**Background**

A rental firm hires out automation to small factories for weeks at a time. It needs a compact six-axis industrial robot arm to load machines and handle parts. The units are moved often, bolted down by different crews and taught by people new to robots. Knocks, snagged leads and overruns are normal. The firm needs 400 a year.

The maker is a mid-sized machine builder with its own machining, fabrication, finishing and assembly. It has regular suppliers of castings, forgings, plastics, rubber, sheet metal, electronics and motion components.

**Goals**

- Carry 10 kg at the tool flange, and reach 900 mm from the base axis to the wrist centre.
- Repeat a position within ±0.1 mm.
- Move the three main axes at 150°/s or more, and the three wrist axes at 200°/s or more.
- Turn at least 300° in all at the base, and 300° each way at the flange.
- Let a person teach the arm by leading it by hand, at no more than 250 mm/s, while holding the existing pendant's enabling switch.
- Offer switched air for two double-acting grippers, and a 24 V and fieldbus connection, close to the wrist.
- Keep its position reference through transport, switched off and unplugged.

**Constraints**

- Arm and teaching equipment together: 65 kg at most.
- Floor mounting by four M12 bolts on a 220 mm square.
- Tool flange to ISO 9409-1-31.5-4-M5.
- Supply through the existing six-drive cabinet: 230 V, 2 kW. Workshop air at 6 bar.
- IP54.
- No leads or hoses along the outside, except the tool's own.
- A full-speed overrun of any of the three main axes may spoil only parts that can be renewed on site.
- Worn drive parts must be replaceable without rewiring the arm.

# The design

**What a stretched arm asks of the shoulder**

The shoulder sits 73 mm ahead of the base axis. The upper arm is 400 mm long, and the wrist centre lies 425 mm along and 48 mm above the elbow. Stretched, that gives 73 + 400 + √(425² + 48²) = 901 mm.

The flange is 108 mm further out. The payload alone loads the shoulder with 98.1 N × 0.936 m = 92 N m and the elbow with 98.1 × 0.536 = 53 N m. With the links' own weight I estimate 208 and 89 N m.

The 73 mm offset matters. With the shoulder on the base axis, the upper arm would have to be 73 mm longer. About 23 kg of elbow, forearm, wrist and payload would then add 16 N m, and 224 N m is more than the shoulder drive's lasting rating of 216.

**Keeping motors inside the outline**

A motor in line with the shoulder gear is the simplest drive. It would end 72 + 14 + 134 = 220 mm from the arm's middle plane, where it would be knocked. I lay the motor beside the gear and join them with a toothed belt, so the turret cover ends at 126 mm. Axes 1 to 5 are driven this way. Motor 6 drives its gear directly, since both fit in the wrist.

Shoulder, elbow and wrist are forked joints. A one-sided joint has fewer parts, but its harness must pass through the gear. In a fork the gear takes the far cheek, and a hollow journal in the near cheek leaves a 48 mm way through the shoulder. The gear's crossed rollers locate the link. The journal's ball bearing can float 1.5 mm, so the two don't fight.

**Six drives, axis by axis**

I choose strain wave gears with crossed roller bearings, because backlash would spoil ±0.1 mm. All six are rated at 2000 rpm. At a mean 1000 rpm the same life allows 2^(1/3) = 1.26 times the torque.

- Axis 1: the payload's inertia is 10 × 1.009² = 10.2 kg m². Reaching 237°/s in 0.2 s takes 211 N m for the payload alone, and 2 × 150 J / (4.14 × 0.2) = 362 N m for the loaded arm, as estimated below. The drive peaks at 395 N m.
- Axis 2: a size 32 gear, 100 to 1, behind a 48/30 belt. It lasts at 216 N m against an estimated 208 and peaks at 433. A size 25, rated 87 N m, would fail. The 750 W motor gives 2.39 × 160 = 382 N m before losses, so the gear sets the limit.
- Axis 3: a size 25 gear and a 400 W motor hold 108 N m against 89.
- Axes 4 and 5: the payload at the flange asks 98.1 × 0.108 = 10.6 N m. They hold 27 and 26.
- Axis 6: a payload centred 100 mm off the axis asks 9.8 N m, against 11.

Motor speed sets the axis speeds. At the shoulder, 180°/s is 30 rpm × 160 = 4800 rpm, under the motor's 5000.

**Steel where screws meet aluminium**

The shoulder gear drives the arm through eight M8 screws on a 60 mm circle. At peak each passes 433 / 0.030 / 8 = 1.8 kN. Tightened to 30 N m, each clamps with about 19 kN, which holds some 2.8 kN by friction at 0.15.

A bare M8 head would press the casting at 19 kN / 69 mm² = 275 N/mm², more than A356 bears. A 3 mm steel ring spreads the load there and at the elbow. Thick washers do so at the base.

**Six castings and their covers**

Base, turret, upper arm, elbow, forearm and wrist are sand cast in A356, mostly with 5.5 to 7 mm walls. Milling the base from solid would start from about 65 kg of aluminium, and 400 sets a year don't repay die-casting tools for such cored shapes. Most seats and rims have 2 mm of stock, and screw holes are drilled from solid. Most drafted sides lean 1 to 1.5°.

The turret, upper arm and elbow covers are moulded in ABS, 3 mm thick, with brass sleeves under the screws so that the plastic doesn't creep. The forearm covers can't have screws near the wrist, where the cheeks are only 8 mm thick. They are die-cast in A380, 2 mm thick, to hold their gaskets down beyond the last screws.

Motor plates, small covers and load rings are laser cut. Journals, the motor adapter and the tool flange are turned.

**Overruns that spoil only cheap parts**

At the base, a lug on the turret meets a 20 mm pin of S355 at about 171° each way. The pin bends at (20³ / 6) × 355 / 26.5 mm = 18 kN. About 9 mm of bending absorbs the 150 J I estimate for the loaded arm.

At shoulder and elbow a steel dog runs in an arc groove, with a soft aluminium buffer on each side. A shoulder buffer crushed from 16 to 10.4 mm takes 12 × 13 × 16 mm³ × 120 N/mm² × ln(16/10.4) = 129 J, against an estimated 121. The elbow's takes 40 against 36. After a crash the buffers and the journal's bearing are renewed.

**A harness that twists inside the joints**

The harness rises through gear 1, the shoulder and elbow journals, gear 4 and the wrist journal. It is clamped on each side of every joint that it crosses, with the axes at mid-range. The worst twist is at the elbow: 121.5° over 0.38 m, or 320° a metre, where the leads bear 360.

It parts at a connector behind the elbow cap. The plugs pass through belts 1 and 4, so no contact has to be removed to change a belt.

A valve block under the forearm cover feeds four outlets and an exhaust. A socket beside them carries 24 V and the fieldbus. A lithium cell in the base feeds the encoders, and joins them inside the signal plug so that unplugging the cabinet doesn't cut it off.

**Leading the arm by hand**

A six-axis force sensor sits on the flange, and carries an aluminium bracket with a foam-covered handle, 38 mm thick. The handle stands 80 mm ahead of the flange, 188 mm from the wrist centre, and the controller holds wrist pitch to 90° toward it. That leaves 188 - 19 - 69 = 100 mm between grip and forearm. With the handle at 55 mm and the limit at 100°, the grip's end would come within 35 mm of the forearm and could trap the hand that leads it. On top of the forearm the cable's plug stands 106 mm from the axis, and would leave only 188 - 19 - 106 = 63 mm. So the controller also holds the flange to 60° each way from where the handle points to the forearm's underside. The amplifier has its own metal box. The whole set unscrews for production work.

**Building and servicing**

Gears 1 and 4 go into their housings before the next link goes on. At the forked joints the inner link slides between the cheeks first, then takes its gear from the far side and its bearing, seal and journal from the near one. Belts 2, 3 and 5 are tensioned by sliding the motor plates. Belts 1 and 4 lie deep, so eccentric bushes set them from the open end. The harness follows, then the covers.

**Check against the brief**

- Payload 10 kg: not shown yet. A load centred at the flange leaves 4% at the stretched shoulder, on estimated weights. The links must be weighed and, if the sum then fails, lightened. A load centred 100 mm beyond the flange adds 10 N m, and the sum of 218 is over the rating of 216, so the arm may pass through full stretch with it but not stay there. Whether that is enough is to be asked of the firm.
- Reach: met, 901 mm against 900.
- Repeatability: to be tested.
- Speed: met by calculation, 180°/s at the slowest main axis against 150, and 244°/s at the slowest wrist axis against 200.
- Turning: met, 340° at the base and 360° each way at the flange, both against 300°. With the hand-guiding set on, its free cable limits the flange, which is held to 60° each way at most, and wrist pitch is held to 90° toward the handle. That still lets the tool point straight down from a level forearm, but takes 30° of pitch from teaching. Whether poses beyond these limits may be taught from the pendant is an open question to the firm.
- Hand leading: to be tested with the cabinet's speed limit and enabling switch.
- Air and signals at the forearm: met, 157 to 255 mm behind the wrist centre. The hand-guiding set uses the same socket, so a gripper can't be wired to it at the same time.
- Position reference: met by the wiring. At 0.3 mA the cell's 2.4 Ah should last 8000 hours unplugged; its life is to be tested.
- Mass: met by estimate. The parts add up to 58 kg, 7 kg under the limit, but many of their weights are rough, so the arm wants weighing.
- Mounting and tool flange: met, with four M12 bolts on a 220 mm square, and four M5 threads on a 31.5 mm circle within a 40 mm pilot.
- Supply: 230 V as rated, 2 kW not shown. The motors add up to 2.2 kW, so the draw of the hardest cycle must be worked out and tested, and the controller must cap it if it passes 2 kW. The air parts' ratings for 6 bar are still to be confirmed.
- IP54: to be tested. Gaskets, shaft seals, face seals and the gears' own seals close the joints.
- No outside leads: met, except the tool's own cable.
- Overruns: to be tested; the shoulder buffer has only 7% in hand, so its 121 J must be worked out again from weighed parts, and the buffer widened if it falls short. A new journal bearing means drawing the harness out of the journal, which calls for the slim plugs described below. Axes 4 to 6 have no mechanical stops and rely on the controller.
- Repair without rewiring: met for belts and motors, and for gears 5 and 6, since motor 6's plugs, 17 mm across corners, pass the 27 mm wrist journal. It is missed for gears 1 to 4 and the journal bearings of axes 2 and 3. The harness runs through those gears or through the journals in front of them, and its plugs are too wide to follow, so contacts must come out. Each wide plug must give way to several slim ones that follow their leads through one at a time, with the cell feeding each encoder's from the panel's side. Whether they pass the 16.7 mm tube in gear 4 beside the other leads has to be tried; if they don't, that gear must grow, and the elbow with it. The model that follows doesn't have these plugs, and they hold up its release. Belt 1 and motor 1 need the bottom plate off, so the arm must be unbolted for them.

design.py (build123d, millimetres) builds the pieces and their assembly, and ends with product, the parts list, where each made piece names the folder of its shop programs. Its other words: bodies: what moves as one, the first standing still; joins: how the copies of a body hold; joints: a tree, each at 0 in the pose drawn; couples: gears, screws, belts and cables; cables: drawn only; order: each copy with the way it comes from, and how far; show: about six seconds of the product at work; stands: false if it is held, hung or bolted down; mounted: what a wall, door or bench holds; yearly: how many are made in a year; spec: the ratings, loads, sizes and flows of such a product; drives: what moves each axis; tools: tool points with their payload; tolerances: datums, sizes and fits that matter, by piece. Part 1 of 5:

FILE: design.py
"""Six-axis jointed-arm robot, 10 kg payload, 900 mm reach, with a hand-guiding tool.

Each link is drawn in its own frame: x along it, y across it, z square to both.
The belts run on the far side (-y), the harness on the near side (+y).
"""

import cmath
import math
from bisect import bisect
from collections import namedtuple
from functools import cache
from itertools import accumulate

from build123d import *


# ---------------------------------------------------------------- axes and pose
SHOULDER_X, SHOULDER_Z = 73, 494  # axis 2 from axis 1 and the underside of the foot
ARM = 400  # axis 2 to axis 3
ELBOW_RISE = 48  # axis 3 to axis 4
FOREARM = 425  # axis 3 to axis 5, along axis 4
FLANGE_X = 108  # axis 5 to the tool flange
YAW, LEAN, DROOP, ROLL, PITCH, SPIN = 208, 25.5, 25, 5, 31.5, -5
ANCHOR = 18  # the foot bolts reach this far into the bed that the robot stands on
FRONT = 270  # the base looks toward -y
SWING, FORWARD, BACKWARD, DOWN, UP, TWIST, BEND, TURN = 170, 130, 77, 58, 185, 190, 120, 360
OVERRUN, STROKE = 0.5, 5  # so far past their ranges axes 2 and 3 meet their buffers, and so far on these can be crushed before the castings touch

ORIGIN = Location()
BASE = Pos(0, 0, ANCHOR)
TURRET = BASE * Rot(0, 0, YAW)
UPPER = TURRET * Pos(SHOULDER_X, 0, SHOULDER_Z) * Rot(0, -90 - LEAN, 0)
ELBOW = UPPER * Pos(ARM, 0, 0) * Rot(0, 90 + LEAN + DROOP, 0) * Pos(0, 0, ELBOW_RISE)
FORE = ELBOW * Rot(ROLL, 0, 0)
WRIST = FORE * Pos(FOREARM, 0, 0) * Rot(0, -PITCH, 0)
TOOL = WRIST * Rot(SPIN, 0, 0)

X, Y, Z = Vector(1, 0, 0), Vector(0, 1, 0), Vector(0, 0, 1)
FLIP = Rot(180, 0, 0)
LOW = (Align.CENTER, Align.CENTER, Align.MIN)

# ---------------------------------------------------------------- shop practice
STOCK = 2  # on cast faces that are machined
DRAFT = math.tan(math.radians(1.5))
WALL = 7  # castings
SKIN, CAST_SKIN = 3, 2  # moulded covers; the forearm's, which are die-cast to press their gaskets out to the unscrewed tips
COVE = SKIN / 2  # inside corners of the turret's covers
EDGE_BREAK = 0.3  # on the machined edges of the castings that a hand meets
FOAM, GASKET = 1.5, 1  # gaskets as cut, and as squeezed
GASKET_BAND, NUB = 3.5, 6.8  # width of a gasket that lies in a recess; the nubs on which a die-cast cover stands
LEAD, PILOT_LEAD = 0.5, 0.3  # lead-in chamfers; those of the gears' short output pilots
COVER_SEAT, COVER_WELL, COVER_BOSS, RIM_BOSS = 4, 8.4, 13, 15  # height of a cover screw's seat; its well; its boss in the cover and in the casting
COVER_HOLE = 4.8  # ISO 273 coarse, for the shrinkage of the long mouldings
PITCH_OF = {3: 0.5, 4: 0.7, 5: 0.8, 6: 1, 8: 1.25, 10: 1.5, 12: 1.75, 16: 1.5}
SLEEVE_D, SLEEVE_HEAD, SLEEVE_FIT = 6.5, (8, 1), 0.04  # a headed brass sleeve takes each screw's load in the moulded covers
CLEAR = {3: 3.4, 4: 4.5, 5: 5.5, 6: 6.6, 8: 9, 12: 13.5}
HEAD = {3: (5.5, 2.5), 4: (7, 3), 5: (8.5, 4), 6: (10, 5), 8: (13, 6), 10: (16, 8), 12: (18, 10)}  # ISO 4762: head, key
WASHERS, NUTS = {4: (4.3, 9, 0.8), 5: (5.3, 10, 1), 6: (6.4, 12, 1.6), 12: (13, 24, 2.5)}, {4: (7, 3.2), 6: (10, 3)}  # ISO 7089; ISO 4032 and 4035

# ---------------------------------------------------------------- bought drive parts
# Strain wave units: z = 0 is the flange's seat, the output looks up. flange, body: diameter, from, to. bolts, out_bolts, in_bolts: circle, count, thread.
# rated: N m at 2000 rpm. Gears 1 to 3 are of the high-torque series, which lasts 10000 hours at that.
Gear = namedtuple("Gear", "size ratio rated flange bolts body out out_z out_bolts shaft shaft_z bore in_end in_bolts grams")
GEARS = {1: Gear(32, 80, 153, (147, 0, 11), (132, 12, 5), (115, -32.5, 21), 97, 25, (72, 12, 5), 44, -39.5, 36, 54, (45, 6, 4), 3500),
         2: Gear(32, 100, 178, (138, -12, 0), (125, 12, 6), (113, -14, 36), 84, 40, (60, 8, 8), 15, -40, 0, 0, None, 3200),
         3: Gear(25, 100, 87, (107, -10, 0), (96, 12, 5), (86, -12, 30), 66, 34, (46, 8, 6), 14, -38, 0, 0, None, 1500),
         4: Gear(20, 80, 34, (95, 0, 8), (84, 12, 3), (74, -25.5, 15), 62, 19, (46, 8, 4), 26, -31.5, 21, 34, (27.5, 6, 3), 1150),
         5: Gear(17, 80, 22, (79, -8, 0), (71, 12, 3), (63, -8, 22), 46, 26, (30, 8, 4), 10, -22, 0, 0, None, 680),
         6: Gear(20, 50, 25, (93, 0, 7), (82, 12, 3), (72, -2, 19), 62, 20, (52, 8, 3), 18, 0, 8, 0, None, 700)}
DOWELS, DOWEL_LONG = {1: 5, 2: 6, 3: 5, 4: 4, 5: 3, 6: 3}, 10  # pressed into each link, they clock it in a radial slot of the gear's output
# Servo motors: z = 0 is the flange, the shaft looks up. The plate's slots lie at +-slot_y and at each slot_x.
Motor = namedtuple("Motor", "watts torque frame length flange pilot circle screw shaft shaft_z plate slot_x slot_y grams")
BIG = Motor(750, 2.39, 80, 134, 8, 70, 90, 6, 19, 35, 8, (-15, 15), 52, 2900)
MIDDLE = Motor(400, 1.27, 60, 118, 6, 50, 70, 5, 14, 30, 6, (-15, 15), 40, 1600)
SMALL = Motor(100, 0.32, 40, 100, 5, 30, 46, 4, 8, 22, 5, (9,), 30, 620)
MOTORS = {1: BIG, 2: BIG, 3: MIDDLE, 4: SMALL, 5: SMALL, 6: SMALL}
ENCODER_LENGTH, SLOT_TRAVEL = 18, 4
SHAFT_STEP, MOTOR_SHOULDER, GEAR_SHOULDER = 4, 4, 1  # pulleys stop on shoulders: so much thicker than the shaft, so far out of motor and gear
KEYS = {8: (3, 1.2), 10: (3, 1.2), 14: (5, 2), 15: (5, 2), 19: (6, 2.5)}  # DIN 6885: width, height over the shaft
# Toothed belts: pitch, width, teeth of belt, motor pulley and gear pulley, middle plane above the motor's flange
Belt = namedtuple("Belt", "pitch width teeth small large plane")
BELTS = {1: Belt(5, 15, 61, 28, 42, 28), 2: Belt(5, 15, 104, 30, 48, 33), 3: Belt(5, 15, 113, 24, 36, 31), 4: Belt(3, 9, 65, 28, 42, 19.5),
         5: Belt(3, 9, 134, 24, 36, 14.5)}
BELT_FORM = {5: (0.57, 1.17, 2.0, 3.2), 3: (0.38, 0.82, 1.15, 1.9)}  # HTD: land inside and back outside the pitch line, tooth height, groove
GROOVES = {5: (1.6, 2.16, 0.48, 6), 3: (0.91, 1.28, 0.28, 15)}  # HTD pulleys: radius and depth of a groove, radius of its tips, flare of its flanks
# Hollow journals on the harness side: flange diameter and thickness, bolts, pilot, seal and bearing (bore, outside, width), bore
Journal = namedtuple("Journal", "flange thick bolts pilot seal bearing bore")
JOURNALS = {2: Journal(104, 6, (94, 6, 5), 84, (65, 80, 8), (60, 78, 10), 48),
            3: Journal(90, 5, (81, 6, 4), 72, (55, 68, 8), (50, 65, 7), 40),
            5: Journal(70, 4, (62, 6, 3), 54, (38, 50, 7), (35, 47, 7), 27)}
# Forked joints, from the middle plane: side of the inner link, inside of the cheeks, seat of gear and journal, rim of the covers; thickness of the link's web
Fork = namedtuple("Fork", "side gap seat rim web")
FORKS = {2: Fork(58, 60, 72, 92, 12), 3: Fork(60, 62, 74, 92, 10), 5: Fork(48, 50, 58, 58, 7)}
BEARING_FIT, RUBBER_FIT = 0.02, 0.3  # a bearing's outer ring is this much tight and its inner ring loose; a seal's rim is this much tight, its lip twice
TUBES, TUBE_FLANGE = {1: (57, 34.2, 30, 102), 4: (37, 19.7, 16.7, 69)}, 3  # cable tubes in the hollow gears: flange, outside, bore, length
CAP_SHOULDER = 3  # so wide and thick is the shoulder to which a sealing cap is pressed
BEARING_FLOAT, JOURNAL_SEAT = 1.5, {2: 137, 3: 121}
V_RINGS = {1: (250, 6.5, 8), 4: (95, 6, 9)}  # face seals of axes 1 and 4: shaft, height of the section, width as fitted
# A steel dog stands through the near cheek, and runs in an arc groove of the barrel with a buffer of soft aluminium on each side; it comes out with them from
# under the cover. The buffers yield at 16 and 6 kN, well over the drives' peaks of 7 and 4. In a crash they are crushed at 120 N/mm2 and take 129 and 40 J
# in their stroke; the stretched, loaded arm brings 121 and 36 at full speed, with rotors and gravity. Buffers and journal bearing are then renewed
Stop = namedtuple("Stop", "radius angle wide tongue deep buffer")  # buffer: long, wide, thick
STOPS = {2: Stop(64, 200, 20, 18, 19, (16, 12, 15)), 3: Stop(54, 142, 15, 14, 15, (12, 7, 10))}
STOP_PLAY, STOP_FLANGE, STOP_EAR, STOP_CORNER = 2, 8, 16, 5
# Steel spreads the load of the output screws of gears 1 to 3 over the castings: thick washers, and rings of this outside and bore
THICK_WASHER, LOAD_RINGS, RING_THICK = (5.3, 15, 2), {2: (74, 44), 3: (57, 33)}, 3
# Belts 1 and 4 lie deep in their housings, and are tightened by two eccentric bushes in cross slots of the motor's plate
Eccentric = namedtuple("Eccentric", "spigot flats")
ECCENTRICS, THROW, ECCENTRIC_HEAD, ECCENTRIC_EDGE = {1: Eccentric(10, 14), 4: Eccentric(8, 11)}, 1, 4, 2

# ---------------------------------------------------------------- base
FOOT, FOOT_THICK, FOOT_CORNER, FOOT_ROUND, FOOT_BOLTS, FOOT_SEAT = 256, 16, 14, 3, 220, 14.5
BASE_LOW_R, BASE_HIGH_R, BAND_R, BAND_Z, BASE_TOP = 123.5, 131, 132.5, 268, 280
LUG_X, LUG_Y, LUG_WIDE, LUG_HIGH, LUG_Z = 135, 34, 20, 20, 15
DECK_Z, DECK_THICK, POST_Z = 225, 14, 155
BOARD_CORNER, BOARD_PLUG, BOARD_CELL, HOLDER_PEGS = 2, (24, 10), (0, -7), (23.25, 6, 2.6)
CELL, CELL_HOLDER = (14.5, 50.5), (58, 16.5, 9)  # across, long; long, wide, high
BOTTOM_R, BOTTOM_Z, BOTTOM_THICK, BOTTOM_CIRCLE, BOTTOM_ANGLES = 122, 7, 2, 226, (30, 90, 150, 210, 330)
REAR_Y, REAR_WIDE, REAR_TOP = 152, 140, 262  # connector box
PANEL_Z, PANEL_WIDE, PANEL_HIGH, PANEL_THICK, PANEL_RIM = 129, 124, 170, 3, 16
SPIGOT_TOP, BASIN_D, SKIRT_GROOVE = 286.5, 238, (234, 268)  # the V-ring's spigot stands up into a groove of the skirt
# The stop of axis 1 is a soft steel pin. It bends at 18 kN, so takes the loaded arm's 150 J at full speed in 9 mm, and is then renewed
STOP_PIN, STOP_SLEEVE, STOP_Y, STOP_Z, STOP_DEEP, STOP_TOP = 20, 26, 163, 260, 38, 294
STOP_BOSS, STOP_BACK, STOP_LOW, STOP_SCREW_Z = 56, 184, 217, 240
BOARD_WIDE, BOARD_HIGH, BOARD_THICK, BOARD_HOLES, BOARD_RISE, SPACER = 84, 38, 1.6, (76, 30), 39.5, (8, 6)
DOOR, DOOR_SCREWS, DOOR_SINK = (100, 64, 11), (72, 55), 4.3  # carries the battery board

# ---------------------------------------------------------------- turret; outlines are circles (x, z, r) joined by tangents, r < 0 where hollow
SKIRT_R, SKIRT_Z, SKIRT_TOP, NOSE_R, NOSE_TIP = 145, 281, 297, 174, 289
HUB_R, HUB_FLOOR = 88, 12
CONE_TOP, CONE_R, CONE_WIDE, CONE_BLEND = 350, 98, 118, 10
SADDLE, SADDLE_LIP = [(-135, 404), (50, 404), (110, 373), (113, 352), (185, 352)], 14
CHEEK_RELIEF = 4.5  # the cheeks' rear inner edges are scalloped for the arm at the end of its buffer's stroke
FLARE_BUMP = (-116, 300, 12, 70)  # on each side of the rear flare: x, z, across, how far out
SHOULDER_CIRCLE, BACK_CIRCLE, THROAT_CIRCLE = (SHOULDER_X, SHOULDER_Z, 83), (233, 300, 330), (373, 298, -273)
TURRET_LINE = [SHOULDER_CIRCLE, BACK_CIRCLE, (-55, 230, 45), (51, 230, 45), THROAT_CIRCLE]
TURRET_SCREWS = [(SHOULDER_CIRCLE, 58), (SHOULDER_CIRCLE, 133), (SHOULDER_CIRCLE, -11), (BACK_CIRCLE, 154), (BACK_CIRCLE, 178.7), (THROAT_CIRCLE, 159),
                 (THROAT_CIRCLE, 178)]
TURRET_CROWN, TURRET_ROUND, COVER_FOOT = 33, 36, 299.5
MOTOR_2_Z, SADDLE_CAP = 352, (95, 7)

# ---------------------------------------------------------------- upper arm
BARREL_R, ARM_R, ARM_BOSS = 82, 72, (187, 15)
ARM_LINE = [(ARM, 0, ARM_R), (*ARM_BOSS, ARM_R)]
NECK_LINE = [(ARM, 0, ARM_R + 3), (*ARM_BOSS, ARM_R + 3), (42, 41, 37), (40, -36, 34), (135, -236, -180)]
# y, and how much of the neck's outline is left there
FLARE = [(0, 1), (22, 0.98), (38, 0.92), (46, 0.78), (50, 0.45), (53, 0.14), (58, 0.04), (68, 0.018), (94, 0)]
CROTCH_X, CROTCH_R, CROTCH_FILLET = 148, 89, 22
ARM_CROWN, ARM_ROUND, ARM_PAD = 29, 30, 70
ARM_PLUG, PLUG_BOSS = (91, 50, 28), (17, 6.5)  # the vent screw's seat; its boss: across, high
# x from axis 3, z: the cheeks' inner edges are bevelled for the forearm at each end of its range
ARM_RELIEFS = [[(-170, -75), (-150, -60), (-70, -60), (-53, -75)], [(-115, 75), (-98, 67), (-60, 67), (-46, 75)]]

# ---------------------------------------------------------------- elbow; rows are x, tilt, half width, bottom, top, fullness
SEAM_X, NOSE_D, ELBOW_BARREL_R = 100, 138, 70
ELBOW_ROWS = [(102, 0, 69, -69, 69, 2), (94, 0, 68, -69, 70, 2), (84, 0, 65.5, -69, 74.5, 2.2), (68, 0, 61.5, -71, 76, 2.6), (45, 1, 59.3, -82, 77, 3.4),
              (20, 3, 59, -98, 77.5, 4.2), (-8, 5, 59, -112, 78, 4.8), (-36, 8, 59, -121, 77, 5), (-64, 10, 59, -125, 76, 5), (-90, 12, 59, -128, 73, 5)]
# height in place of x and tilt
CAP_ROWS = [(0, 59, -128, 73, 5), (12, 58.5, -127, 71, 4.9), (23, 57, -124, 66, 4.6), (33, 54, -118, 58, 4.2), (42, 49, -109, 46, 3.7), (49, 42, -97, 31, 3.2),
            (54, 33, -82, 14, 2.8), (57, 22, -64, -4, 2.4)]
RELIEF_LINE = [(45, -60, 10), (125, -59, 8), (100.5, -9, -15), (83, 50, 10), (45, 50, 10)]  # where the arm's cheeks pass the nose
CAP_SCREWS = [(41, 59, 50), (51.5, -14, 0), (47, -104, -20)]  # y, z on the seam and the way its flute opens, each on both sides
LAMP_X, LAMP_Z = -30, 76
ELBOW_LOAD_HOLES = [(-62, 6), (-88, -68)]
BULKHEAD_X, MOTOR_4_X = 70, 27
MOTOR_4_POST = 15  # the motor's plate bears on two such posts all round its cross slots, at any throw

# ---------------------------------------------------------------- forearm
COLLAR_X, ROOT_BLEND, FORK_X, FORK_CAP, FORE_FLOOR = 107, 44, 322, (76, 8), 10
FORE_HEIGHTS = [(99, 68.5), (215, 68.5), (290, 66.5), (360, 62.5), (FOREARM, 58.5)]  # x, half height in the middle plane
FORE_SCREWS = [(137, 45), (238, 53), (299, 50.5)]  # x, +-z
FORE_CROWN, FORE_ROUND = 25, 23
FORE_STEP = [(100, 8), (120, 13), (152, 16.5), (174, 22), (198, 25.2)]  # x, crown of the cover near the root; its blends are left sharp
BADGE_X, BADGE_LONG, BADGE_WIDE, BADGE_DEEP = 258, 106, 36, 0.5
FITTINGS = [(170, 8), (184, -8), (198, 8), (212, -8), (226, 8)]  # x, y
TOP_Z, SOCKET_X, USER_PLATE, USER_THICK = 65, 268, (56, 38), 3
FITTING_SEAT, USER_SEAT = 14, (USER_PLATE[0] + 2, USER_PLATE[1] + 2, 4)  # across; long, wide, corner
VALVE_X, VALVE_Z, VALVE_SIZE, VALVE_PLATE = 198, -24, (70, 22, 76), (90, 34, 2)  # low, so that its tubes can be bent into their ports
ROOT_BORE, V_GROOVE = 34, 110
# A cone along axis 6 scallops the cheeks' inner edges for the wrist's nose at each end of its range: diameter at its start, from and to, slope
NOSE_RELIEF = (98, 50, 90, 0.2)

# ---------------------------------------------------------------- wrist and tool
WRIST_X, WRIST_BARREL_R, ADAPTER_D, ADAPTER_THICK, ADAPTER_SPIGOT = 68, 46, 98, 10, (70, 3)
WRIST_ROWS = [(70, 0, 49, -49, 49, 2), (61, 0, 48.5, -51.5, 48.5, 2.1), (53, 0, 46.5, -54.5, 45, 2.4), (43, 0, 45.5, -57.5, 43.5, 2.8),
              (26, 0, 45, -61, 43.5, 3.4), (2, 0, 45, -63, 44, 3.8), (-24, 0, 45, -64, 43.5, 3.8),
              (-48, 0, 44.5, -64, 40, 3.7), (-66, 0, 42, -62, 33, 3.4), (-77, 0, 37, -55, 23, 3), (-83, 0, 28, -44, 10, 2.6), (-86, 0, 14, -30, -5, 2.2)]
HATCH_X, HATCH_Z, HATCH, HATCH_SCREWS, HATCH_THICK = -6, -64, (88, 56), (72, 42), 2
FLANGE_D, FLANGE_PILOT, FLANGE_RECESS, FLANGE_CIRCLE, FLANGE_PIN, FLANGE_SPIGOT = 72, 40, 20, 31.5, 5, 24  # ISO 9409-1-31.5-4-M5
SENSOR_D, SENSOR_X, SENSOR_CIRCLE = 82, 126, 66
SENSOR_PILOT, SENSOR_PIN = 2, 4  # centre and clock the bracket
BRACKET_THICK, BRACKET_R, BRACKET_HOLE, BRACKET_LOW, BRACKET_END, BRACKET_CORNER = 12, 44, 50, -63, 207, 20
HANDLE_X, HANDLE_D, HANDLE_CORE, HANDLE_LONG = 188, 38, 25, 150  # so far out that the forearm can't trap the hand
HANDLE_PIN, HANDLE_PIN_X = 3, 8.5  # keeps the handle from turning
BOX_Y, BOX_Z, BOX_SIZE, BOX_WALL, BOX_NEAR_WALL, LID_THICK = -58, 4, (36, 80, 46), 3, 7.5, 6
POINTER = (16, 34, 32)  # wide, high, long
ZERO_PLATE, ZERO_TICK = (22, 7, 0.8), 2  # read against a mark on the next link; those of axes 2 and 3 are scribed at calibration
RIVET, RIVET_PITCH, WITNESS = (2, 4, 3.5, 1.2), 17, 2  # ISO 8746: shank, length, head, its height; the dots that mark the zero of axes 1, 5 and 6
CLIP_WIDE, CLIP_BAND, CLIP_LINER, CLIP_LEGS, CLIP_REACH, CLIP_BOSS = 14.4, 0.8, 1.5, 1.8, 7.5, 13  # rubber-lined clips; reach: bundle to screw
BASE_RUN, TRUNK_Z, LOOP_Z, TURRET_RUN, ARM_RUN, ELBOW_RUN = -62, 129, 45, 97, 96, -108  # where the harness runs
FORE_OUT_Z, FORE_BACK_Z, FORE_LOOP_X = -32, 8, 375  # its loop under the forearm's near cover
COUPLER, COUPLER_Z, COUPLER_EARS = (26, 60, 28), -52, (37, 6, 3)  # each half of the connector in the elbow; ears: aside, below the joint, thick
RECESSES = {"Panel": (100, 146, 10), "Door": (93, 47, 6.5), "Hatch": (65, 47, 11.5), "User plate": (38, 32, 5)}  # for the gaskets under plates


# ================================================================ places
def facing(way, x, y, z):
    """A place whose z looks along way."""
    return Plane((x, y, z), x_dir=Y if abs(way.X) > 0.9 else X, z_dir=way).location


def ring(place, circle, count, start=0):
    return [place * Rot(0, 0, start + 360 * k / count) * Pos(circle / 2, 0, 0) for k in range(count)]


def grid(place, wide, high):
    return [place * Pos(i * wide / 2, j * high / 2, 0) for i in (-1, 1) for j in (-1, 1)]


def raised(places, height):
    return [p * Pos(0, 0, height) for p in places]


def bolt_ring(place, bolts):
    return ring(place, *bolts[:2], 180 / bolts[1])


def on_circle(circle, angle, inset):
    x, z, r = circle
    return x + abs(r - inset) * math.cos(math.radians(angle)), z + abs(r - inset) * math.sin(math.radians(angle))


def radii(belt):
    return [teeth * belt.pitch / (2 * math.pi) for teeth in (belt.small, belt.large)]


def centres(belt):
    """Distance of the pulleys at which the belt is taut."""
    (r1, r2), span = radii(belt), belt.teeth * belt.pitch / 2
    for _ in range(20):
        a = math.asin((r2 - r1) / span)
        span = (belt.teeth * belt.pitch - r1 * (math.pi - 2 * a) - r2 * (math.pi + 2 * a)) / (2 * math.cos(a))
    return span


def leg(belt, other):
    return math.sqrt(centres(belt) ** 2 - other ** 2)


# For each axis: the link that carries the drive, the link that it moves, and where the axis lies in each
CARRIER = {1: BASE, 2: TURRET, 3: UPPER, 4: ELBOW, 5: FORE, 6: WRIST}
MOVED = {1: TURRET, 2: UPPER, 3: ELBOW, 4: FORE, 5: WRIST, 6: TOOL}
OUTER_AT = {2: (SHOULDER_X, SHOULDER_Z), 3: (ARM, 0), 5: (FOREARM, 0)}
INNER_AT = {2: (0, 0), 3: (0, -ELBOW_RISE), 5: (0, 0)}


def cheek(n, side, y):
    """On axis n in the forked link, looking out on that side."""
    return facing(Y * side, OUTER_AT[n][0], side * y, OUTER_AT[n][1])


def barrel(n, side, y):
    """On axis n in the link between the cheeks, looking out on that side."""
    return facing(Y * side, INNER_AT[n][0], side * y, INNER_AT[n][1])


def out_y(n):
    return FORKS[n].seat - GEARS[n].out_z


GEAR_4_X = SEAM_X + 1 + STOCK - GEARS[4].out_z
GEAR_AT = {1: Pos(0, 0, DECK_Z), 4: facing(X, GEAR_4_X, 0, 0), 6: facing(X, WRIST_X + ADAPTER_THICK, 0, 0),
           **{n: cheek(n, 1, -f.seat) for n, f in FORKS.items()}}
OUTPUT_AT = {**GEAR_AT, **{n: barrel(n, 1, -f.seat) for n, f in FORKS.items()}}
FLOOR_1 = GEAR_AT[1] * Pos(0, 0, GEARS[1].out_z + HUB_FLOOR)
FLOOR_4 = GEAR_AT[4] * Pos(0, 0, GEARS[4].out_z + FORE_FLOOR)
MOTOR_2_X, MOTOR_3_X, MOTOR_5_X = SHOULDER_X - leg(BELTS[2], SHOULDER_Z - MOTOR_2_Z), ARM - leg(BELTS[3], ARM_BOSS[1]), FOREARM - centres(BELTS[5])
MOTOR_AT = {1: Pos(0, -centres(BELTS[1]), POST_Z - BIG.plate) * Rot(0, 0, 90),  # x looks the way of the slots, toward the gear
            2: facing(-Y, MOTOR_2_X, -FORKS[2].seat, MOTOR_2_Z) * Rot(0, 0, 90),
            3: facing(-Y, MOTOR_3_X, -FORKS[3].seat, ARM_BOSS[1]),
            4: facing(X, MOTOR_4_X, 0, centres(BELTS[4])) * Rot(0, 0, -90),
            5: facing(-Y, MOTOR_5_X, -FORKS[5].seat, 0),
            6: facing(X, WRIST_X - ADAPTER_SPIGOT[1], 0, 0) * Rot(0, 0, 90)}
PLUGS_TURNED = {1: 180, 2: 90, 3: 0, 4: 180, 5: 0, 6: 0}


def slots(n):
    m = MOTORS[n]
    return [MOTOR_AT[n] * Pos(x, side * m.slot_y, 0) for x in m.slot_x for side in (-1, 1)]


def hanging(n):
    """The seats of a motor plate that hangs under posts."""
    return [p * FLIP for p in raised(slots(n), MOTORS[n].plate)]


def cross_slots(n):
    """The slots next to the gear lie across, where the plate has eccentrics."""
    m = MOTORS[n]
    return [(m.slot_x[-1], side * m.slot_y) for side in (-1, 1)] * (n in ECCENTRICS)


def socket_screws(place, d):
    return grid(place, d, d)


def dowel_at(n):
    """In the link that gear n moves, between two of the output's screws."""
    return OUTPUT_AT[n] * Pos(GEARS[n].out_bolts[0] / 2, 0, GEARS[n].out_z) * FLIP


def dog_long(n):
    return STOPS[n].tongue + 2 * STOPS[n].buffer[0]


def nose_angle(n):
    """From the dog's middle to that of a buffer's nose, which is as round as the end of the groove."""
    s = STOPS[n]
    return math.degrees(math.asin((dog_long(n) / 2 - s.wide / 2 - STOP_PLAY) / s.radius))


def dog_at(n):
    """On its seat in the cheek; y looks along the groove."""
    return cheek(n, 1, FORKS[n].seat) * Rot(0, 0, -STOPS[n].angle) * Pos(STOPS[n].radius, 0, 0)


def dog_screws(n):
    return [Pos(0, side * (dog_long(n) / 2 + STOP_EAR - 7), 0) for side in (-1, 1)]


def stop_arc(n):
    """The ends of the stop's groove: angles about the axis, from the barrel's x."""
    s, margin = STOPS[n], OVERRUN + nose_angle(n)
    low, high = {2: (90 - FORWARD, 90 + BACKWARD), 3: (-90 - DOWN, UP - 90)}[n]
    return low - s.angle - margin, high - s.angle + margin


def clip_rise(bore):
    return bore / 2 + CLIP_LINER + CLIP_BAND


def clip_seat(name):
    """Where a clip's screw goes in."""
    _, bore, place = CLIPS[name]
    return place * Pos(bore / 2 + CLIP_REACH, 0, -clip_rise(bore))


def rivets(place):
    return [place * Pos(side * RIVET_PITCH / 2, 0, 0) for side in (-1, 1)]


PANEL = facing(Y, 0, REAR_Y, PANEL_Z) * Rot(0, 0, 180)  # y looks up
PANEL_SCREWS = [Pos(i * (PANEL_WIDE - PANEL_RIM) / 2, j * (PANEL_HIGH - PANEL_RIM) / 2, 0) for i in (-1, 1) for j in (-1, 0, 1)]
SOCKETS = {"power": (Pos(21, -20, 0), 44), "signal": (Pos(-26, -14, 0), 32), "user": (Pos(-28, -52, 0), 20)}  # place on the panel, barrel
AIR_INLET, EARTH, DOOR_AT = Pos(-4, -58, 0), Pos(32, -58, 0), Pos(0, BOARD_RISE, 0)
FOOT_HOLES = grid(Pos(0, 0, FOOT_SEAT), FOOT_BOLTS, FOOT_BOLTS)
BOTTOM_SCREWS = [ring(facing(-Z, 0, 0, BOTTOM_Z), BOTTOM_CIRCLE, 1, -a)[0] for a in BOTTOM_ANGLES]
LUG_HOLES = [facing(X * i, i * LUG_X, j * LUG_Y, LUG_Z) for i, j in ((-1, -1), (-1, 1), (1, -1))]
STOP_AT, STOP_SCREW_AT = Pos(0, STOP_Y, STOP_Z), facing(Y, 0, STOP_BACK, STOP_SCREW_Z)
EARTH_POST = facing(-Z, -36, 74, POST_Z) * Rot(0, 0, 180)
# The harness is clamped on each side of every joint, and leads branch off only past a clip. Link, bore, place on the bundle, which runs along y
FORE_RUN = FORKS[5].rim + clip_rise(12)
CLIPS = {"Base": ("base", 20, facing(-Z, BASE_RUN, 42, TRUNK_Z) * Rot(0, 0, 180)), "Turret": ("turret", 20, facing(Y, SHOULDER_X, TURRET_RUN, 410)),
         "Upper arm": ("upper arm", 18, facing(Y, 234, ARM_RUN, 0) * Rot(0, 0, 90)),
         "Forearm": ("forearm", 12, facing(Y, FORK_X - 4, FORE_RUN, FORE_BACK_Z) * Rot(0, 0, 90)),
         "Wrist": ("wrist", 7, facing(-Z, 3, 13, -44) * Rot(0, 0, 65))}
COUPLER_AT = Pos(ELBOW_RUN, 0, COUPLER_Z)  # its hoods are the clamps in the elbow
COUPLER_SEATS = [facing(-X, ELBOW_RUN + COUPLER[0] / 2, side * COUPLER_EARS[0], COUPLER_Z - COUPLER_EARS[1]) for side in (-1, 1)]
TUBE_SCREWS, OUTPUT_WASHERS = ring(FLOOR_1, 48, 3), raised(bolt_ring(FLOOR_1, GEARS[1].out_bolts), -THICK_WASHER[2])
TURRET_COVER_SCREWS = [on_circle(c, a, WALL) for c, a in TURRET_SCREWS]
# The lowest two wells are open toward the cover's corners, so that they leave no fin
TURRET_FLUTES = [90 - math.copysign(45, x) if z < COVER_FOOT + COVER_BOSS else None for x, z in TURRET_COVER_SCREWS]
ARM_SLANT = math.degrees(math.atan2(ARM_BOSS[1], ARM - ARM_BOSS[0]))
ARM_COVER = Pos(ARM, 0, 0) * Rot(0, ARM_SLANT, 0)
ARM_COVER_LINE = [(0, 0, ARM_R), (-math.hypot(ARM - ARM_BOSS[0], ARM_BOSS[1]), 0, ARM_R)]
ARM_COVER_SCREWS = [on_circle(c, a, WALL) for c, angles in zip(ARM_COVER_LINE, ((-86, 0, 86), (90, 180, 270))) for a in angles]
ARM_RIM_SCREWS = [(p.X, p.Z) for p in ((ARM_COVER * Pos(x, 0, z)).position for x, z in ARM_COVER_SCREWS)]
FORE_COVER_SCREWS = [(x, side * z) for x, z in FORE_SCREWS for side in (-1, 1)]
CAP_SEAM = Pos(ELBOW_ROWS[-1][0] + STOCK, 0, 0) * Rot(0, ELBOW_ROWS[-1][1], 0) * facing(-X, 0, 0, 0) * Rot(0, 0, 180)  # y looks up
CAP_HOLES = [(side * y, z) for y, z, _ in CAP_SCREWS for side in (-1, 1)]
CAP_FLUTES = [way for *_, angle in CAP_SCREWS for way in (180 - angle, angle)]
HATCH_AT = facing(-Z, HATCH_X, 0, HATCH_Z)
USER_AT = Pos(SOCKET_X, 0, TOP_Z)
USER_SCREWS = grid(Location(), USER_PLATE[0] - 9, USER_PLATE[1] - 9)
FITTING_AT = [Pos(x, y, TOP_Z + 1) for x, y in FITTINGS]
VALVE_AT = facing(-Y, VALVE_X, -FORKS[5].rim, VALVE_Z)
VALVE_PLATE_SCREWS = [Pos(side * (VALVE_PLATE[0] / 2 - 4.5), 10, 0) for side in (-1, 1)]
VALVE_SCREWS = [Pos(side * 25, 0, 0) for side in (-1, 1)]
ZERO_AT = {1: facing(-Y, 0, 2 - SKIRT_R, SKIRT_Z + 6.5),
           2: facing(-Z, 0, 50, 2.5 - BARREL_R), 3: facing(Y, 0, 56, 27), 4: facing(Y, SEAM_X - 6, NOSE_D / 2 - 2, 2) * Rot(0, 0, 90),
           5: facing(Z, FOREARM, (FORKS[5].gap + FORKS[5].rim) / 2, 50)}  # its seat stays above the land of the cover's gasket
BOX_AT = facing(X, SENSOR_X + BRACKET_THICK, BOX_Y, BOX_Z)
BOX_SCREWS = [Pos(0, side * (BOX_SIZE[1] / 2 - 6), 0) for side in (-1, 1)]
LID_SCREWS = [Pos(side * (BOX_SIZE[0] / 2 - 4), (k / 3 - 0.5) * (BOX_SIZE[1] - 11), BOX_SIZE[2]) for side, row in ((-1, (0, 3)), (1, range(4))) for k in row]
BOX_SIDE = facing(X, BOX_SIZE[0] / 2, 0, 0)  # x looks up, y to the front
BOX_GROMMET, BOX_EARTH = BOX_SIDE * Pos(0, 13, 2 - BOX_NEAR_WALL), BOX_SIDE * Pos(-32, 30, 0)
BOX_SPARES = [BOX_SIDE * Pos(x, y, 0) for x, y in ((35, 27), (35, 5), (-35, 5))]
POINTER_AT = Pos(0, 14, LID_THICK)
LEAD_AT, LEAD_HOLE, SENSOR_LEAD = Pos(-3, 22, 0), 8, 3  # the sensor's lead comes in beside the amplifier, by a hole that passes its plug


def rim_screws(points, side, y):
    return [facing(Y * side, x, side * y, z) for x, z in points]


# ================================================================ outlines and lofts
def smooth(table, x):
    """A curve through the table that never overshoots it."""
    k = min(max(bisect([t[0] for t in table], x) - 1, 0), len(table) - 2)
    rates = [(b[1] - a[1]) / (b[0] - a[0]) for a, b in zip(table, table[1:])]
    slopes = [rates[0], *(2 * p * q / (p + q) if p * q > 0 else 0 for p, q in zip(rates, rates[1:])), rates[-1]]
    (x0, a), (x1, b) = table[k], table[k + 1]
    t, h = (x - x0) / (x1 - x0), x1 - x0
    return (1 + 2 * t) * (1 - t) ** 2 * a + t * (1 - t) ** 2 * h * slopes[k] + t * t * (3 - 2 * t) * b + t * t * (t - 1) * h * slopes[k + 1]


def outline(circles, y=0, inset=0):
    """The wire at y round these circles, anticlockwise in x and z."""
    rounds = [(complex(x, z), r - inset) for x, z, r in circles]
    normals = [(q - p) / abs(q - p) * cmath.exp(-1j * math.acos((r - s) / abs(q - p))) for (p, r), (q, s) in zip(rounds, rounds[1:] + rounds[:1])]
    spot, edges = lambda c: Vector(c.real, y, c.imag), []
    for k, (p, r) in enumerate(rounds):
        come, go, (q, s) = normals[k - 1], normals[k], rounds[(k + 1) % len(rounds)]
        turn = cmath.phase(go / come) % math.copysign(2 * math.pi, r)
        edges += [Edge.make_three_point_arc(spot(p + r * come), spot(p + r * come * cmath.exp(0.5j * turn)), spot(p + r * go)),
                  Edge.make_line(spot(p + r * go), spot(q + s * go))]
    return Wire(edges)


def both(half):
    """A half that stands on y = 0, with its mirror image."""
    skin = [f for f in half.faces() if f.bounding_box().max.Y > 0.01]
    return Solid(Shell(skin + [f.mirror(Plane.XZ) for f in skin])).fix()


def slab(wire, thick):
    return Solid.extrude(Face(wire), Y * thick)


def rod(place, d, low, high, taper=0):
    plane = Plane(place * Pos(0, 0, low))
    return Solid.make_cone(d / 2, d / 2 - taper * (high - low), high - low, plane) if taper else Solid.make_cylinder(d / 2, high - low, plane)


def block(place, wide, high, low, top, r=0):
    face = Face.make_rect(wide, high)
    return Solid.extrude(face.fillet_2d(r, face.vertices()) if r else face, Z * (top - low)).moved(place * Pos(0, 0, low))


def turned(profile, place=ORIGIN):
    """A solid of revolution about z through (diameter, z)."""
    return Solid.revolve(Face(Wire.make_polygon([(d / 2, 0, z) for d, z in profile])), 360, Axis.Z).moved(place)


def bump(place, d, high):
    """A drafted boss with a rounded edge, which stands on what lies just below the place."""
    boss = rod(place, d, -8, high, DRAFT)
    return boss.fillet(2.5, [boss.edges().filter_by(GeomType.CIRCLE).sort_by(SortBy.RADIUS)[0]])


def within(x=(-999, 999), y=(-999, 999), z=(-999, 999)):
    return Solid.make_box(x[1] - x[0], y[1] - y[0], z[1] - z[0], Plane((x[0], y[0], z[0])))


def pillow(wire_at, crown, edge, wall=0):
    """A cover's outside, or with wall its inside: it rises from y = 0 and rolls over into a flat crown."""
    turns = [math.radians(a) for a in range(0, 82, 9)]
    rise = (crown - wall) / math.sin(turns[-1])
    return Solid.make_loft([wire_at(rise * math.sin(t), wall + (edge - wall) * (1 - math.cos(t)) + 2 * DRAFT * rise * math.sin(t)) for t in turns])


def section(place, half, low, top, n, draft=0):
    """A rounded outline in the place's x and y: +-half wide, low to top. n: 2 an ellipse, 5 nearly square. It leans in from x = 0 by draft."""
    middle, high, edges = (low + top) / 2, (top - low) / 2, []
    turns = [k * math.pi / 400 for k in range(401)]
    out = [math.sin(t) ** (2 / n) if 0 < k < 400 else 0 for k, t in enumerate(turns)]
    for side in (1, -1):
        fine = [Vector(side * half * r, middle + side * (high - draft * half * r) * math.copysign(abs(math.cos(t)) ** (2 / n), math.cos(t)), 0)
                for t, r in zip(turns, out)]
        run = [0, *accumulate((b - a).length for a, b in zip(fine, fine[1:]))]
        spots = [(bisect(run, s := run[-1] * k / 18) - 1, s) for k in range(1, 18)]
        points = [fine[0], *(fine[i] + (fine[i + 1] - fine[i]) * ((s - run[i]) / (run[i + 1] - run[i])) for i, s in spots), fine[-1]]
        ways = [Vector(side * way, -side * draft, 0).normalized() * (run[-1] / 18) for way in (1, -1)]
        edges.append(Edge.make_spline(points, ways, parameters=list(range(19)), scale=False))
    return Wire(edges).moved(place)


def trunk(rows, wall=0):
    """A link lofted along x through its rows, or with wall the room in it."""
    return Solid.make_loft([section(Pos(x, 0, 0) * Rot(0, tilt, 0) * facing(X, 0, 0, 0), half - wall, low + wall, top - wall, n, DRAFT * min(n - 2, 1))
                            for x, tilt, half, low, top, n in rows])


# ================================================================ machining
# Each cut has its mouth at a place, looking out of the metal, and goes depth below it
Cut = namedtuple("Cut", "kind what places size depth over cored lead", defaults=(0, 0, 0, 0))  # over: stock above the mouth; cored: diameter left by the core


def faced(what, place, wide, high, over=STOCK):
    return Cut("face", what, [place], (wide, high, 0), 0, over)


def pocket(what, place, wide, high, r, over=STOCK, depth=0):
    return Cut("pocket", what, [place], (wide, high, r), depth, over)


def recess(name, place):
    return pocket("recess of the gasket", place, *RECESSES[name], 0, GASKET)


def seat(what, places, d, over=STOCK, cored=0, depth=0):
    return Cut("seat", what, places, d, depth, over, cored)


def fit(what, place, d, depth, cored=0, lead=LEAD):
    return Cut("fit", what, [place], d, depth, 0, cored, lead)


def output_cuts(n, place, cored=0):
    """The pilot that centres a link on its gear's output, and the dowel that clocks it."""
    return [fit("pilot of the gear's output", place, GEARS[n].out, STOCK, cored, PILOT_LEAD), reamed("dowel", [dowel_at(n)], DOWELS[n], DOWEL_LONG / 2 + 0.5)]


def witness(place):
    return Cut("blind", "zero mark", [place], WITNESS, 0.6)


def drilled(what, places, d, depth, over=0):
    return Cut("drill", what, places, d, depth, over)


def reamed(what, places, d, depth):
    return Cut("ream", what, places, d, depth)


def tapped(what, places, m, depth, over=0):
    return Cut("tap", what, places, m, depth, over)


def tapped_through(what, places, m, thick):
    return tapped(what, places, m, thick + 2 * PITCH_OF[m])


def swept(cut):
    """What one place of a cut takes away."""
    top = cut.over + 1 if cut.over else 0.5
    if cut.kind in ("face", "pocket"):
        return block(ORIGIN, *cut.size[:2], -cut.depth, top, cut.size[2])
    if cut.kind == "ring":
        return turned([(cut.cored, -cut.depth), (cut.size, -cut.depth), (cut.size, top), (cut.cored, top)])
    if cut.kind == "groove":
        r, start, end, wide = cut.size
        with BuildSketch() as groove:
            SlotArc(Edge.make_circle(r, start_angle=start, end_angle=end), wide)
        return Solid.extrude(groove.face(), Z * (cut.depth + top)).moved(Pos(0, 0, -cut.depth))
    if cut.kind == "tap":
        core, end = cut.size - PITCH_OF[cut.size], -cut.depth - 2 * PITCH_OF[cut.size]
        return turned([(0, top), (cut.size, top), (cut.size, -cut.depth), (core, -cut.depth), (core, end), (0, end)])
    if cut.kind == "blind":
        return turned([(0, top), (cut.size, top), (cut.size, -cut.depth), (0, -cut.depth - 0.3 * cut.size)])
    mouth = [(cut.size + 2 * cut.lead, 0), (cut.size, -cut.lead)] if cut.lead else []
    return turned([(0, top), (cut.size + 2 * cut.lead, top), *mouth, (cut.size, -cut.depth), (0, -cut.depth)])


def machine(cuts):
    """Takes the cuts out of the part that is being built: faces and bores first, then all holes at once."""
    for holes in (False, True):
        tools = [tool.moved(p) for cut in cuts if (cut.kind in ("drill", "blind", "tap", "ream")) == holes for tool in [swept(cut)] for p in cut.places]
        if tools:
            add(tools, mode=Mode.SUBTRACT)


def dog_cuts(n):
    wide, long, thick = STOPS[n].wide, dog_long(n), FORKS[n].seat - FORKS[n].gap
    return [pocket("seat of the stop dog", dog_at(n), wide + 4, long + 2 * STOP_EAR + 2, wide / 2 + 1, STOCK + 1),
            pocket("slot of the stop dog", dog_at(n), wide + 0.2, long + 0.2, STOP_CORNER + 0.1, 0, thick + 1),
            tapped_through("stop dog", [dog_at(n) * p for p in dog_screws(n)], 6, thick)]


def cheek_cuts(n):
    """The far cheek takes the gear and the motor's plate, the near one the journal."""
    f, g, j, m, stock = FORKS[n], GEARS[n], JOURNALS[n], MOTORS[n], FORKS[n].rim - FORKS[n].seat
    far, near, thick = cheek(n, -1, f.seat), cheek(n, 1, f.seat), f.seat - f.gap
    seats = [seat("gear seat", [far], g.flange[0] + 2, stock, g.body[0] - 6), seat("journal seat", [near], JOURNAL_SEAT.get(n), stock, j.pilot - 6),
             pocket("seat of the motor plate", MOTOR_AT[n], m.frame + 6 + SLOT_TRAVEL, 2 * m.slot_y + 3 * m.screw + 2, 8, STOCK + 1),
             *dog_cuts(n)] if stock else []
    return [*seats, fit("gear bore", far, g.body[0], thick + 1, g.body[0] - 6), fit("journal bore", near, j.pilot, thick + 1, j.pilot - 6),
            tapped_through("gear flange", bolt_ring(far, g.bolts), g.bolts[2], thick),
            tapped_through("journal flange", bolt_ring(near, j.bolts), j.bolts[2], thick),
            tapped_through("motor plate", slots(n), m.screw, thick + 2)]


def bearing_floor(n):
    """Its depth below the barrel's side."""
    return JOURNALS[n].seal[2] + LEAD + BEARING_FLOAT + JOURNALS[n].bearing[2]


def barrel_cuts(n):
    """The far web takes the gear's output, the near wall the seal and the bearing."""
    f, g, j = FORKS[n], GEARS[n], JOURNALS[n]
    web, near = barrel(n, 1, f.web - out_y(n)), barrel(n, 1, f.side)
    groove = [Cut("groove", "stop groove", [near], (s.radius, *stop_arc(n), s.wide + 2 * STOP_PLAY), s.deep)] if (s := STOPS.get(n)) else []
    return [*output_cuts(n, barrel(n, -1, out_y(n) + STOCK)), fit("seal bore", near, j.seal[1], j.seal[2], j.bearing[1] - 6),
            fit("bearing bore", near * Pos(0, 0, -j.seal[2]), j.bearing[1] - BEARING_FIT, bearing_floor(n) - j.seal[2], j.bearing[1] - 6),
            seat("shoulder of the bearing", [near * Pos(0, 0, -j.seal[2])], j.bearing[1] - 2, 0, j.bearing[1] - 6, j.bearing[2] + 8),
            seat("seat of the output screws", [web], g.out_bolts[0] + HEAD[g.out_bolts[2]][0] + 2),
            drilled("output screws", bolt_ring(barrel(n, -1, out_y(n)), g.out_bolts), CLEAR[g.out_bolts[2]], f.web + 1), *groove]


def barrel_bosses(n, cup):
    """What stands in a barrel's room: the cup round the gear, the boss round the bearing, the wall under the stop's groove."""
    f, j = FORKS[n], JOURNALS[n]
    wall = [rod(barrel(n, 1, f.side), 2 * s.radius + s.wide + 14, -s.deep - 5, 20)] if (s := STOPS.get(n)) else []
    return [rod(barrel(n, -1, out_y(n)), cup, -f.web - STOCK, 60), rod(barrel(n, 1, f.side), j.seal[1] + 13, -bearing_floor(n) - 3, 20), *wall]


def barrel_cores(n, cup):
    return [rod(barrel(n, -1, 0), cup, out_y(n) + STOCK, FORKS[n].side + 1), rod(barrel(n, 1, 0), JOURNALS[n].bearing[1] - 6, 10, FORKS[n].side + 1)]


def cheek_cores(n):
    return [rod(cheek(n, side, FORKS[n].gap), d - 6, -1, FORKS[n].rim - FORKS[n].gap + 3) for side, d in ((-1, GEARS[n].body[0]), (1, JOURNALS[n].pilot))]


def motor_window(n):
    return block(MOTOR_AT[n], MOTORS[n].frame + 3 + SLOT_TRAVEL, MOTORS[n].frame + 4, -24, 5, 5)


def side_pockets(n, room, screws, floor, clip):
    """The two pockets under the covers, with the bosses of the cover screws and the pads of what is screwed down in them."""
    f, m = FORKS[n], MOTORS[n]
    room = room.cut(*(rod(p, RIM_BOSS, -1, 40, DRAFT / 2) for p in rim_screws(screws, 1, floor)))
    near = room.cut(rod(cheek(n, 1, f.seat), JOURNAL_SEAT[n] + 7, -9, STOCK), rod(clip_seat(clip), CLIP_BOSS + 2, -20, STOCK),
                    block(dog_at(n), STOPS[n].wide + 10, dog_long(n) + 2 * STOP_EAR + 8, -9, STOCK, STOPS[n].wide / 2 + 4))
    far = room.mirror(Plane.XZ).cut(rod(cheek(n, -1, f.seat), GEARS[n].flange[0] + 8, -9, STOCK),
                                    block(MOTOR_AT[n], m.frame + 16, 2 * m.slot_y + 3 * m.screw + 8, -9, STOCK, 10))
    return [near, far]


def lug_cuts(what, places):
    return [seat("seat of the " + what, places, CLIP_BOSS + 4), tapped(what, places, 5, 9.5)]


def clip_cuts(name):
    return lug_cuts("harness clip", [clip_seat(name)])


def wall_lug(place, wall_y):
    """Reaches from a side wall to a screw's seat."""
    end = (place.inverse() * Pos(0, wall_y - place.position.Y, 0) * place).position
    with BuildSketch() as lug:
        SlotCenterPoint(end / 2, (0, 0), CLIP_BOSS)
    return Solid.extrude(lug.face(), Z * -15).moved(place * Pos(0, 0, STOCK))


def zero_cut(n, over):
    return pocket("seat of the zero plate", ZERO_AT[n], ZERO_PLATE[0] + 2, ZERO_PLATE[1] + 2, 3, over)


def rivet_cut(n):
    return Cut("blind", "rivets of the zero plate", rivets(ZERO_AT[n]), RIVET[0], RIVET[1] - 0.3)


# ================================================================ base
BASE_CUTS = [faced("foot", facing(-Z, 0, 12, 0), FOOT + 20, FOOT + 44),
             seat("recess of the bottom plate", [facing(-Z, 0, 0, 0)], 2 * BOTTOM_R, 0, 205, BOTTOM_Z),
             seat("posts", [*hanging(1), EARTH_POST], 22), tapped("bottom plate", BOTTOM_SCREWS, 4, 8), tapped("motor plate", hanging(1), 6, 15),
             *clip_cuts("Base"), tapped("earth", [EARTH_POST], 4, 9),
             reamed("dowels", [facing(-Z, side * 86, FOOT_BOLTS / 2 + 4, 0) for side in (-1, 1)], 8, 9),
             faced("rim", Pos(0, 0, SPIGOT_TOP), 2 * BAND_R + 10, 2 * BAND_R + 10),
             Cut("ring", "spigot of the V-ring", [Pos(0, 0, BASE_TOP)], 2 * BAND_R + 8, 0, SPIGOT_TOP - BASE_TOP, V_RINGS[1][0]),
             seat("gear seat", [GEAR_AT[1]], GEARS[1].flange[0] + 4, STOCK, GEARS[1].body[0] - 6),
             fit("gear bore", GEAR_AT[1], GEARS[1].body[0], DECK_THICK + 1, GEARS[1].body[0] - 6),
             tapped_through("gear flange", bolt_ring(GEAR_AT[1], GEARS[1].bolts), 5, DECK_THICK),
             seat("seats of the foot bolts", FOOT_HOLES, WASHERS[12][1] + 2, 3),
             drilled("foot bolts", grid(FLIP, FOOT_BOLTS, FOOT_BOLTS), CLEAR[12], FOOT_THICK + 3),
             faced("connector face", facing(Y, 0, REAR_Y, STOP_LOW / 2 - 6), REAR_WIDE + 20, STOP_LOW + 10), recess("Panel", PANEL),
             tapped("connector panel", [PANEL * p for p in PANEL_SCREWS], 4, 9),
             seat("seat of the stop's sleeve", [STOP_AT], STOP_SLEEVE + 2), reamed("stop pin", [STOP_AT], STOP_PIN, STOP_DEEP),
             drilled("drain", [STOP_AT], 8, STOP_Z - STOP_LOW + 1), faced("back of the stop's boss", STOP_SCREW_AT, STOP_BOSS + 4, 50),
             tapped_through("stop pin's set screw", [STOP_SCREW_AT], 6, STOP_BACK - STOP_Y - STOP_PIN / 2),
             tapped("lug screws", LUG_HOLES, 6, 11), witness(facing(-X, -BAND_R, 0, BASE_TOP - 5))]

def drafted_x(half, y, z):
    """A block +-half wide that leans in from x = 0."""
    wire = lambda x, lean: Wire.make_polygon([(x, y[i] + lean * (1 - 2 * i), z[j] + lean * (1 - 2 * j)) for i, j in ((0, 0), (1, 0), (1, 1), (0, 1))])
    lean = half * math.tan(math.radians(1.05))
    return Solid.make_loft([wire(-half, lean), wire(0, 0), wire(half, lean)], ruled=True)


@cache
def base_outside():
    with BuildPart() as base:
        with BuildSketch(Plane.XY.offset(-STOCK)):
            RectangleRounded(FOOT, FOOT + 2, FOOT_CORNER)
        extrude(amount=FOOT_THICK + 2 * STOCK + 1)
        add(drafted_x(FOOT / 2 + 1, (-FOOT / 2 - 0.9, FOOT / 2 + 0.9), (-20, FOOT_THICK + 2)), mode=Mode.INTERSECT)
        fillet([e for e in base.edges() if e.center().Z > FOOT_THICK - 2 and e.center().length > FOOT / 2], FOOT_ROUND)
        add(turned([(0, 0), (2 * BASE_LOW_R + 6, 0), (2 * BASE_LOW_R + 6, FOOT_THICK), (2 * BASE_LOW_R, FOOT_THICK + 5), (2 * BASE_HIGH_R, BAND_Z - 2),
                    (2 * BAND_R, BAND_Z), (2 * BAND_R, SPIGOT_TOP + STOCK), (0, SPIGOT_TOP + STOCK)]))
        add(drafted_x(REAR_WIDE / 2, (60, REAR_Y + STOCK + 1), (-STOCK - 1, REAR_TOP)) & within(z=(-STOCK, 999)))
        add(drafted_x(STOP_BOSS / 2, (REAR_Y - 10, STOP_BACK + STOCK + 0.5), (STOP_LOW, REAR_TOP)))
        for side in (-1, 1):
            add([block(facing(X * end, end * LUG_X, side * LUG_Y, LUG_Z), LUG_WIDE, LUG_HIGH, -35, 0, 3) for end in (-1, 1)])
    return base.part


@cache
def base_cores():
    low, high, under = 2 * (BASE_LOW_R - WALL), 2 * (BASE_HIGH_R - WALL), DECK_Z - DECK_THICK
    with BuildPart() as room:
        add(turned([(0, -STOCK - 1), (low, -STOCK - 1), (low, FOOT_THICK), (high - 4, under - 6), (high - 16, under), (GEARS[1].body[0] - 6, under),
                    (GEARS[1].body[0] - 6, DECK_Z + STOCK),
                    (high - 16, DECK_Z + STOCK), (high - 2, DECK_Z + 8), (high, BAND_Z - 4), (BASIN_D, BASE_TOP - 4), (BASIN_D, SPIGOT_TOP + STOCK + 1),
                    (0, SPIGOT_TOP + STOCK + 1)]))
        add(block(PANEL, PANEL_WIDE - 2 * PANEL_RIM, PANEL_HIGH - 2 * PANEL_RIM, -60, STOCK + 2, 6))
        add(block(PANEL * Pos(0, -21, 0), REAR_WIDE - 2 * WALL - 2, PANEL_HIGH + 20, -80, -12, 8))
        add([*(rod(p, 20, -60, STOCK) for p in [*hanging(1), EARTH_POST]), rod(clip_seat("Base"), CLIP_BOSS + 2, -72, STOCK)], mode=Mode.SUBTRACT)
        add([rod(p, 14, -14, 12) for p in BOTTOM_SCREWS], mode=Mode.SUBTRACT)
    return [room.part]


def make_base():
    with BuildPart() as base:
        add(base_outside())
        add(base_cores(), mode=Mode.SUBTRACT)
        machine(BASE_CUTS)
    return base.part


# ================================================================ turret
HUB_Z, SADDLE_AT, SADDLE_MOUTH = DECK_Z + GEARS[1].out_z - STOCK, Pos(0, 0, SADDLE[0][1]), SADDLE_CAP[0] - 11
TURRET_CUTS = [faced("hub", facing(-Z, 0, 0, HUB_Z), 2 * HUB_R, 2 * HUB_R),
               Cut("ring", "underside of the skirt", [facing(-Z, 0, 0, SKIRT_Z)], 2 * NOSE_R + 4, 0, STOCK + 3, 2 * HUB_R + 0.1),
               Cut("ring", "groove of the V-ring", [facing(-Z, 0, 0, SKIRT_Z)], SKIRT_GROOVE[1], BASE_TOP + V_RINGS[1][2] - SKIRT_Z, 0, SKIRT_GROOVE[0]),
               *output_cuts(1, facing(-Z, 0, 0, HUB_Z), 28), zero_cut(1, 2), rivet_cut(1),
               fit("bore of the sealing cap", SADDLE_AT, *SADDLE_CAP, SADDLE_MOUTH),
               seat("shoulder of the sealing cap", [SADDLE_AT], SADDLE_MOUTH + 6, 0, SADDLE_MOUTH, WALL + CAP_SHOULDER + 1),
               seat("seat of the cable tube", [FLOOR_1], 58, STOCK, 28),
               seat("bore of the cable tube", [FLOOR_1], GEARS[1].bore - 1.5, 0, 28, HUB_FLOOR + 1),
               Cut("sink", "seats of the output screws' washers", OUTPUT_WASHERS, THICK_WASHER[1] + 1, 0, STOCK + THICK_WASHER[2]),
               drilled("output screws", raised([p * FLIP for p in bolt_ring(FLOOR_1, GEARS[1].out_bolts)], HUB_FLOOR), CLEAR[5], HUB_FLOOR + STOCK + 1),
               tapped("cable tube", TUBE_SCREWS, 3, 7),
               *(faced("rim", facing(Y * side, 25, side * FORKS[2].rim, COVER_FOOT - 1 + 145), 280, 290) for side in (-1, 1)),
               *(tapped("cover", rim_screws(TURRET_COVER_SCREWS, side, FORKS[2].rim), 4, 9) for side in (-1, 1)), *cheek_cuts(2), *clip_cuts("Turret")]


def cone(inset):
    """The flare at the foot of the turret, front and rear."""
    rim = lambda z, r: Wire.make_ellipse(r - inset, r - inset - SKIRT_R + CONE_WIDE + 4, Plane((0, 0, z)))
    return Solid.make_loft([rim(SKIRT_TOP - 2, SKIRT_R - 4), rim(CONE_TOP, CONE_R)], ruled=True)


def stop_lug():
    """Meets the stop pin at the ends of axis 1; its top slopes down to its tip."""
    with BuildPart() as lug:
        with BuildSketch(Plane.XY.offset(SKIRT_Z - STOCK)) as plan:
            Polygon((SKIRT_R - 12, -23), (NOSE_R, -5), (NOSE_R, 5), (SKIRT_R - 12, 23), align=None)
            fillet(plan.vertices().group_by(Axis.X)[-1], 5)
        extrude(amount=SKIRT_TOP - SKIRT_Z + 0.5)
        with BuildSketch(Plane.XZ):
            Polygon((SKIRT_R, SKIRT_TOP), (NOSE_R + 1, NOSE_TIP), (NOSE_R + 1, SKIRT_TOP), align=None)
        extrude(amount=30, both=True, mode=Mode.SUBTRACT)
    return lug.part


@cache
def turret_outside():
    wide = FORKS[2].rim + STOCK
    with BuildPart() as turret:
        add(both(Solid.make_loft([outline(TURRET_LINE, 0, -wide * DRAFT), outline(TURRET_LINE, wide)], ruled=True)))
        add(within(z=(SKIRT_Z + 8, 999)), mode=Mode.INTERSECT)
        add(cone(0) & within(y=(4 - wide, wide - 4)))
        add(turned([(0, HUB_Z - STOCK), (2 * HUB_R - 24, HUB_Z - STOCK), (2 * HUB_R, SKIRT_Z - 8), (2 * HUB_R, SKIRT_Z - STOCK), (2 * SKIRT_R, SKIRT_Z - STOCK),
                    (2 * SKIRT_R, SKIRT_TOP - 3), (2 * SKIRT_R - 5, SKIRT_TOP - 0.8), (0, SKIRT_TOP + 3.2)]))
        fillet([e for e in turret.edges().filter_by(GeomType.BSPLINE) if e.center().X > 0 and SKIRT_TOP < e.center().Z < CONE_TOP and abs(e.center().Y) < 85],
               CONE_BLEND)
        x, z, d, out = FLARE_BUMP
        add([stop_lug(), *(bump(facing(Y * side, x, side * (out - 14), z), d, 14) for side in (-1, 1))])
    return turret.part


def above_saddle(drop, half):
    wire = Wire.make_polygon([*((x, -half, z - drop) for x, z in SADDLE), (SADDLE[-1][0], -half, 610), (SADDLE[0][0], -half, 610)])
    return slab(wire.fillet_2d(SADDLE_LIP, [v for v in wire.vertices() if abs(v.X - SADDLE[2][0]) < 0.01]), 2 * half)


def cheek_relief(side):
    f, boss = FORKS[2], Pos(SHOULDER_X, 0, SHOULDER_Z) * Rot(0, -90 - BACKWARD - OVERRUN - STROKE, 0) * Pos(ARM_BOSS[0], 0, ARM_BOSS[1])
    return rod(boss * facing(Y * side, 0, 0, 0), 2 * (ARM_R + CHEEK_RELIEF), f.gap - 1, f.rim, CHEEK_RELIEF / (f.rim - f.gap + 1))
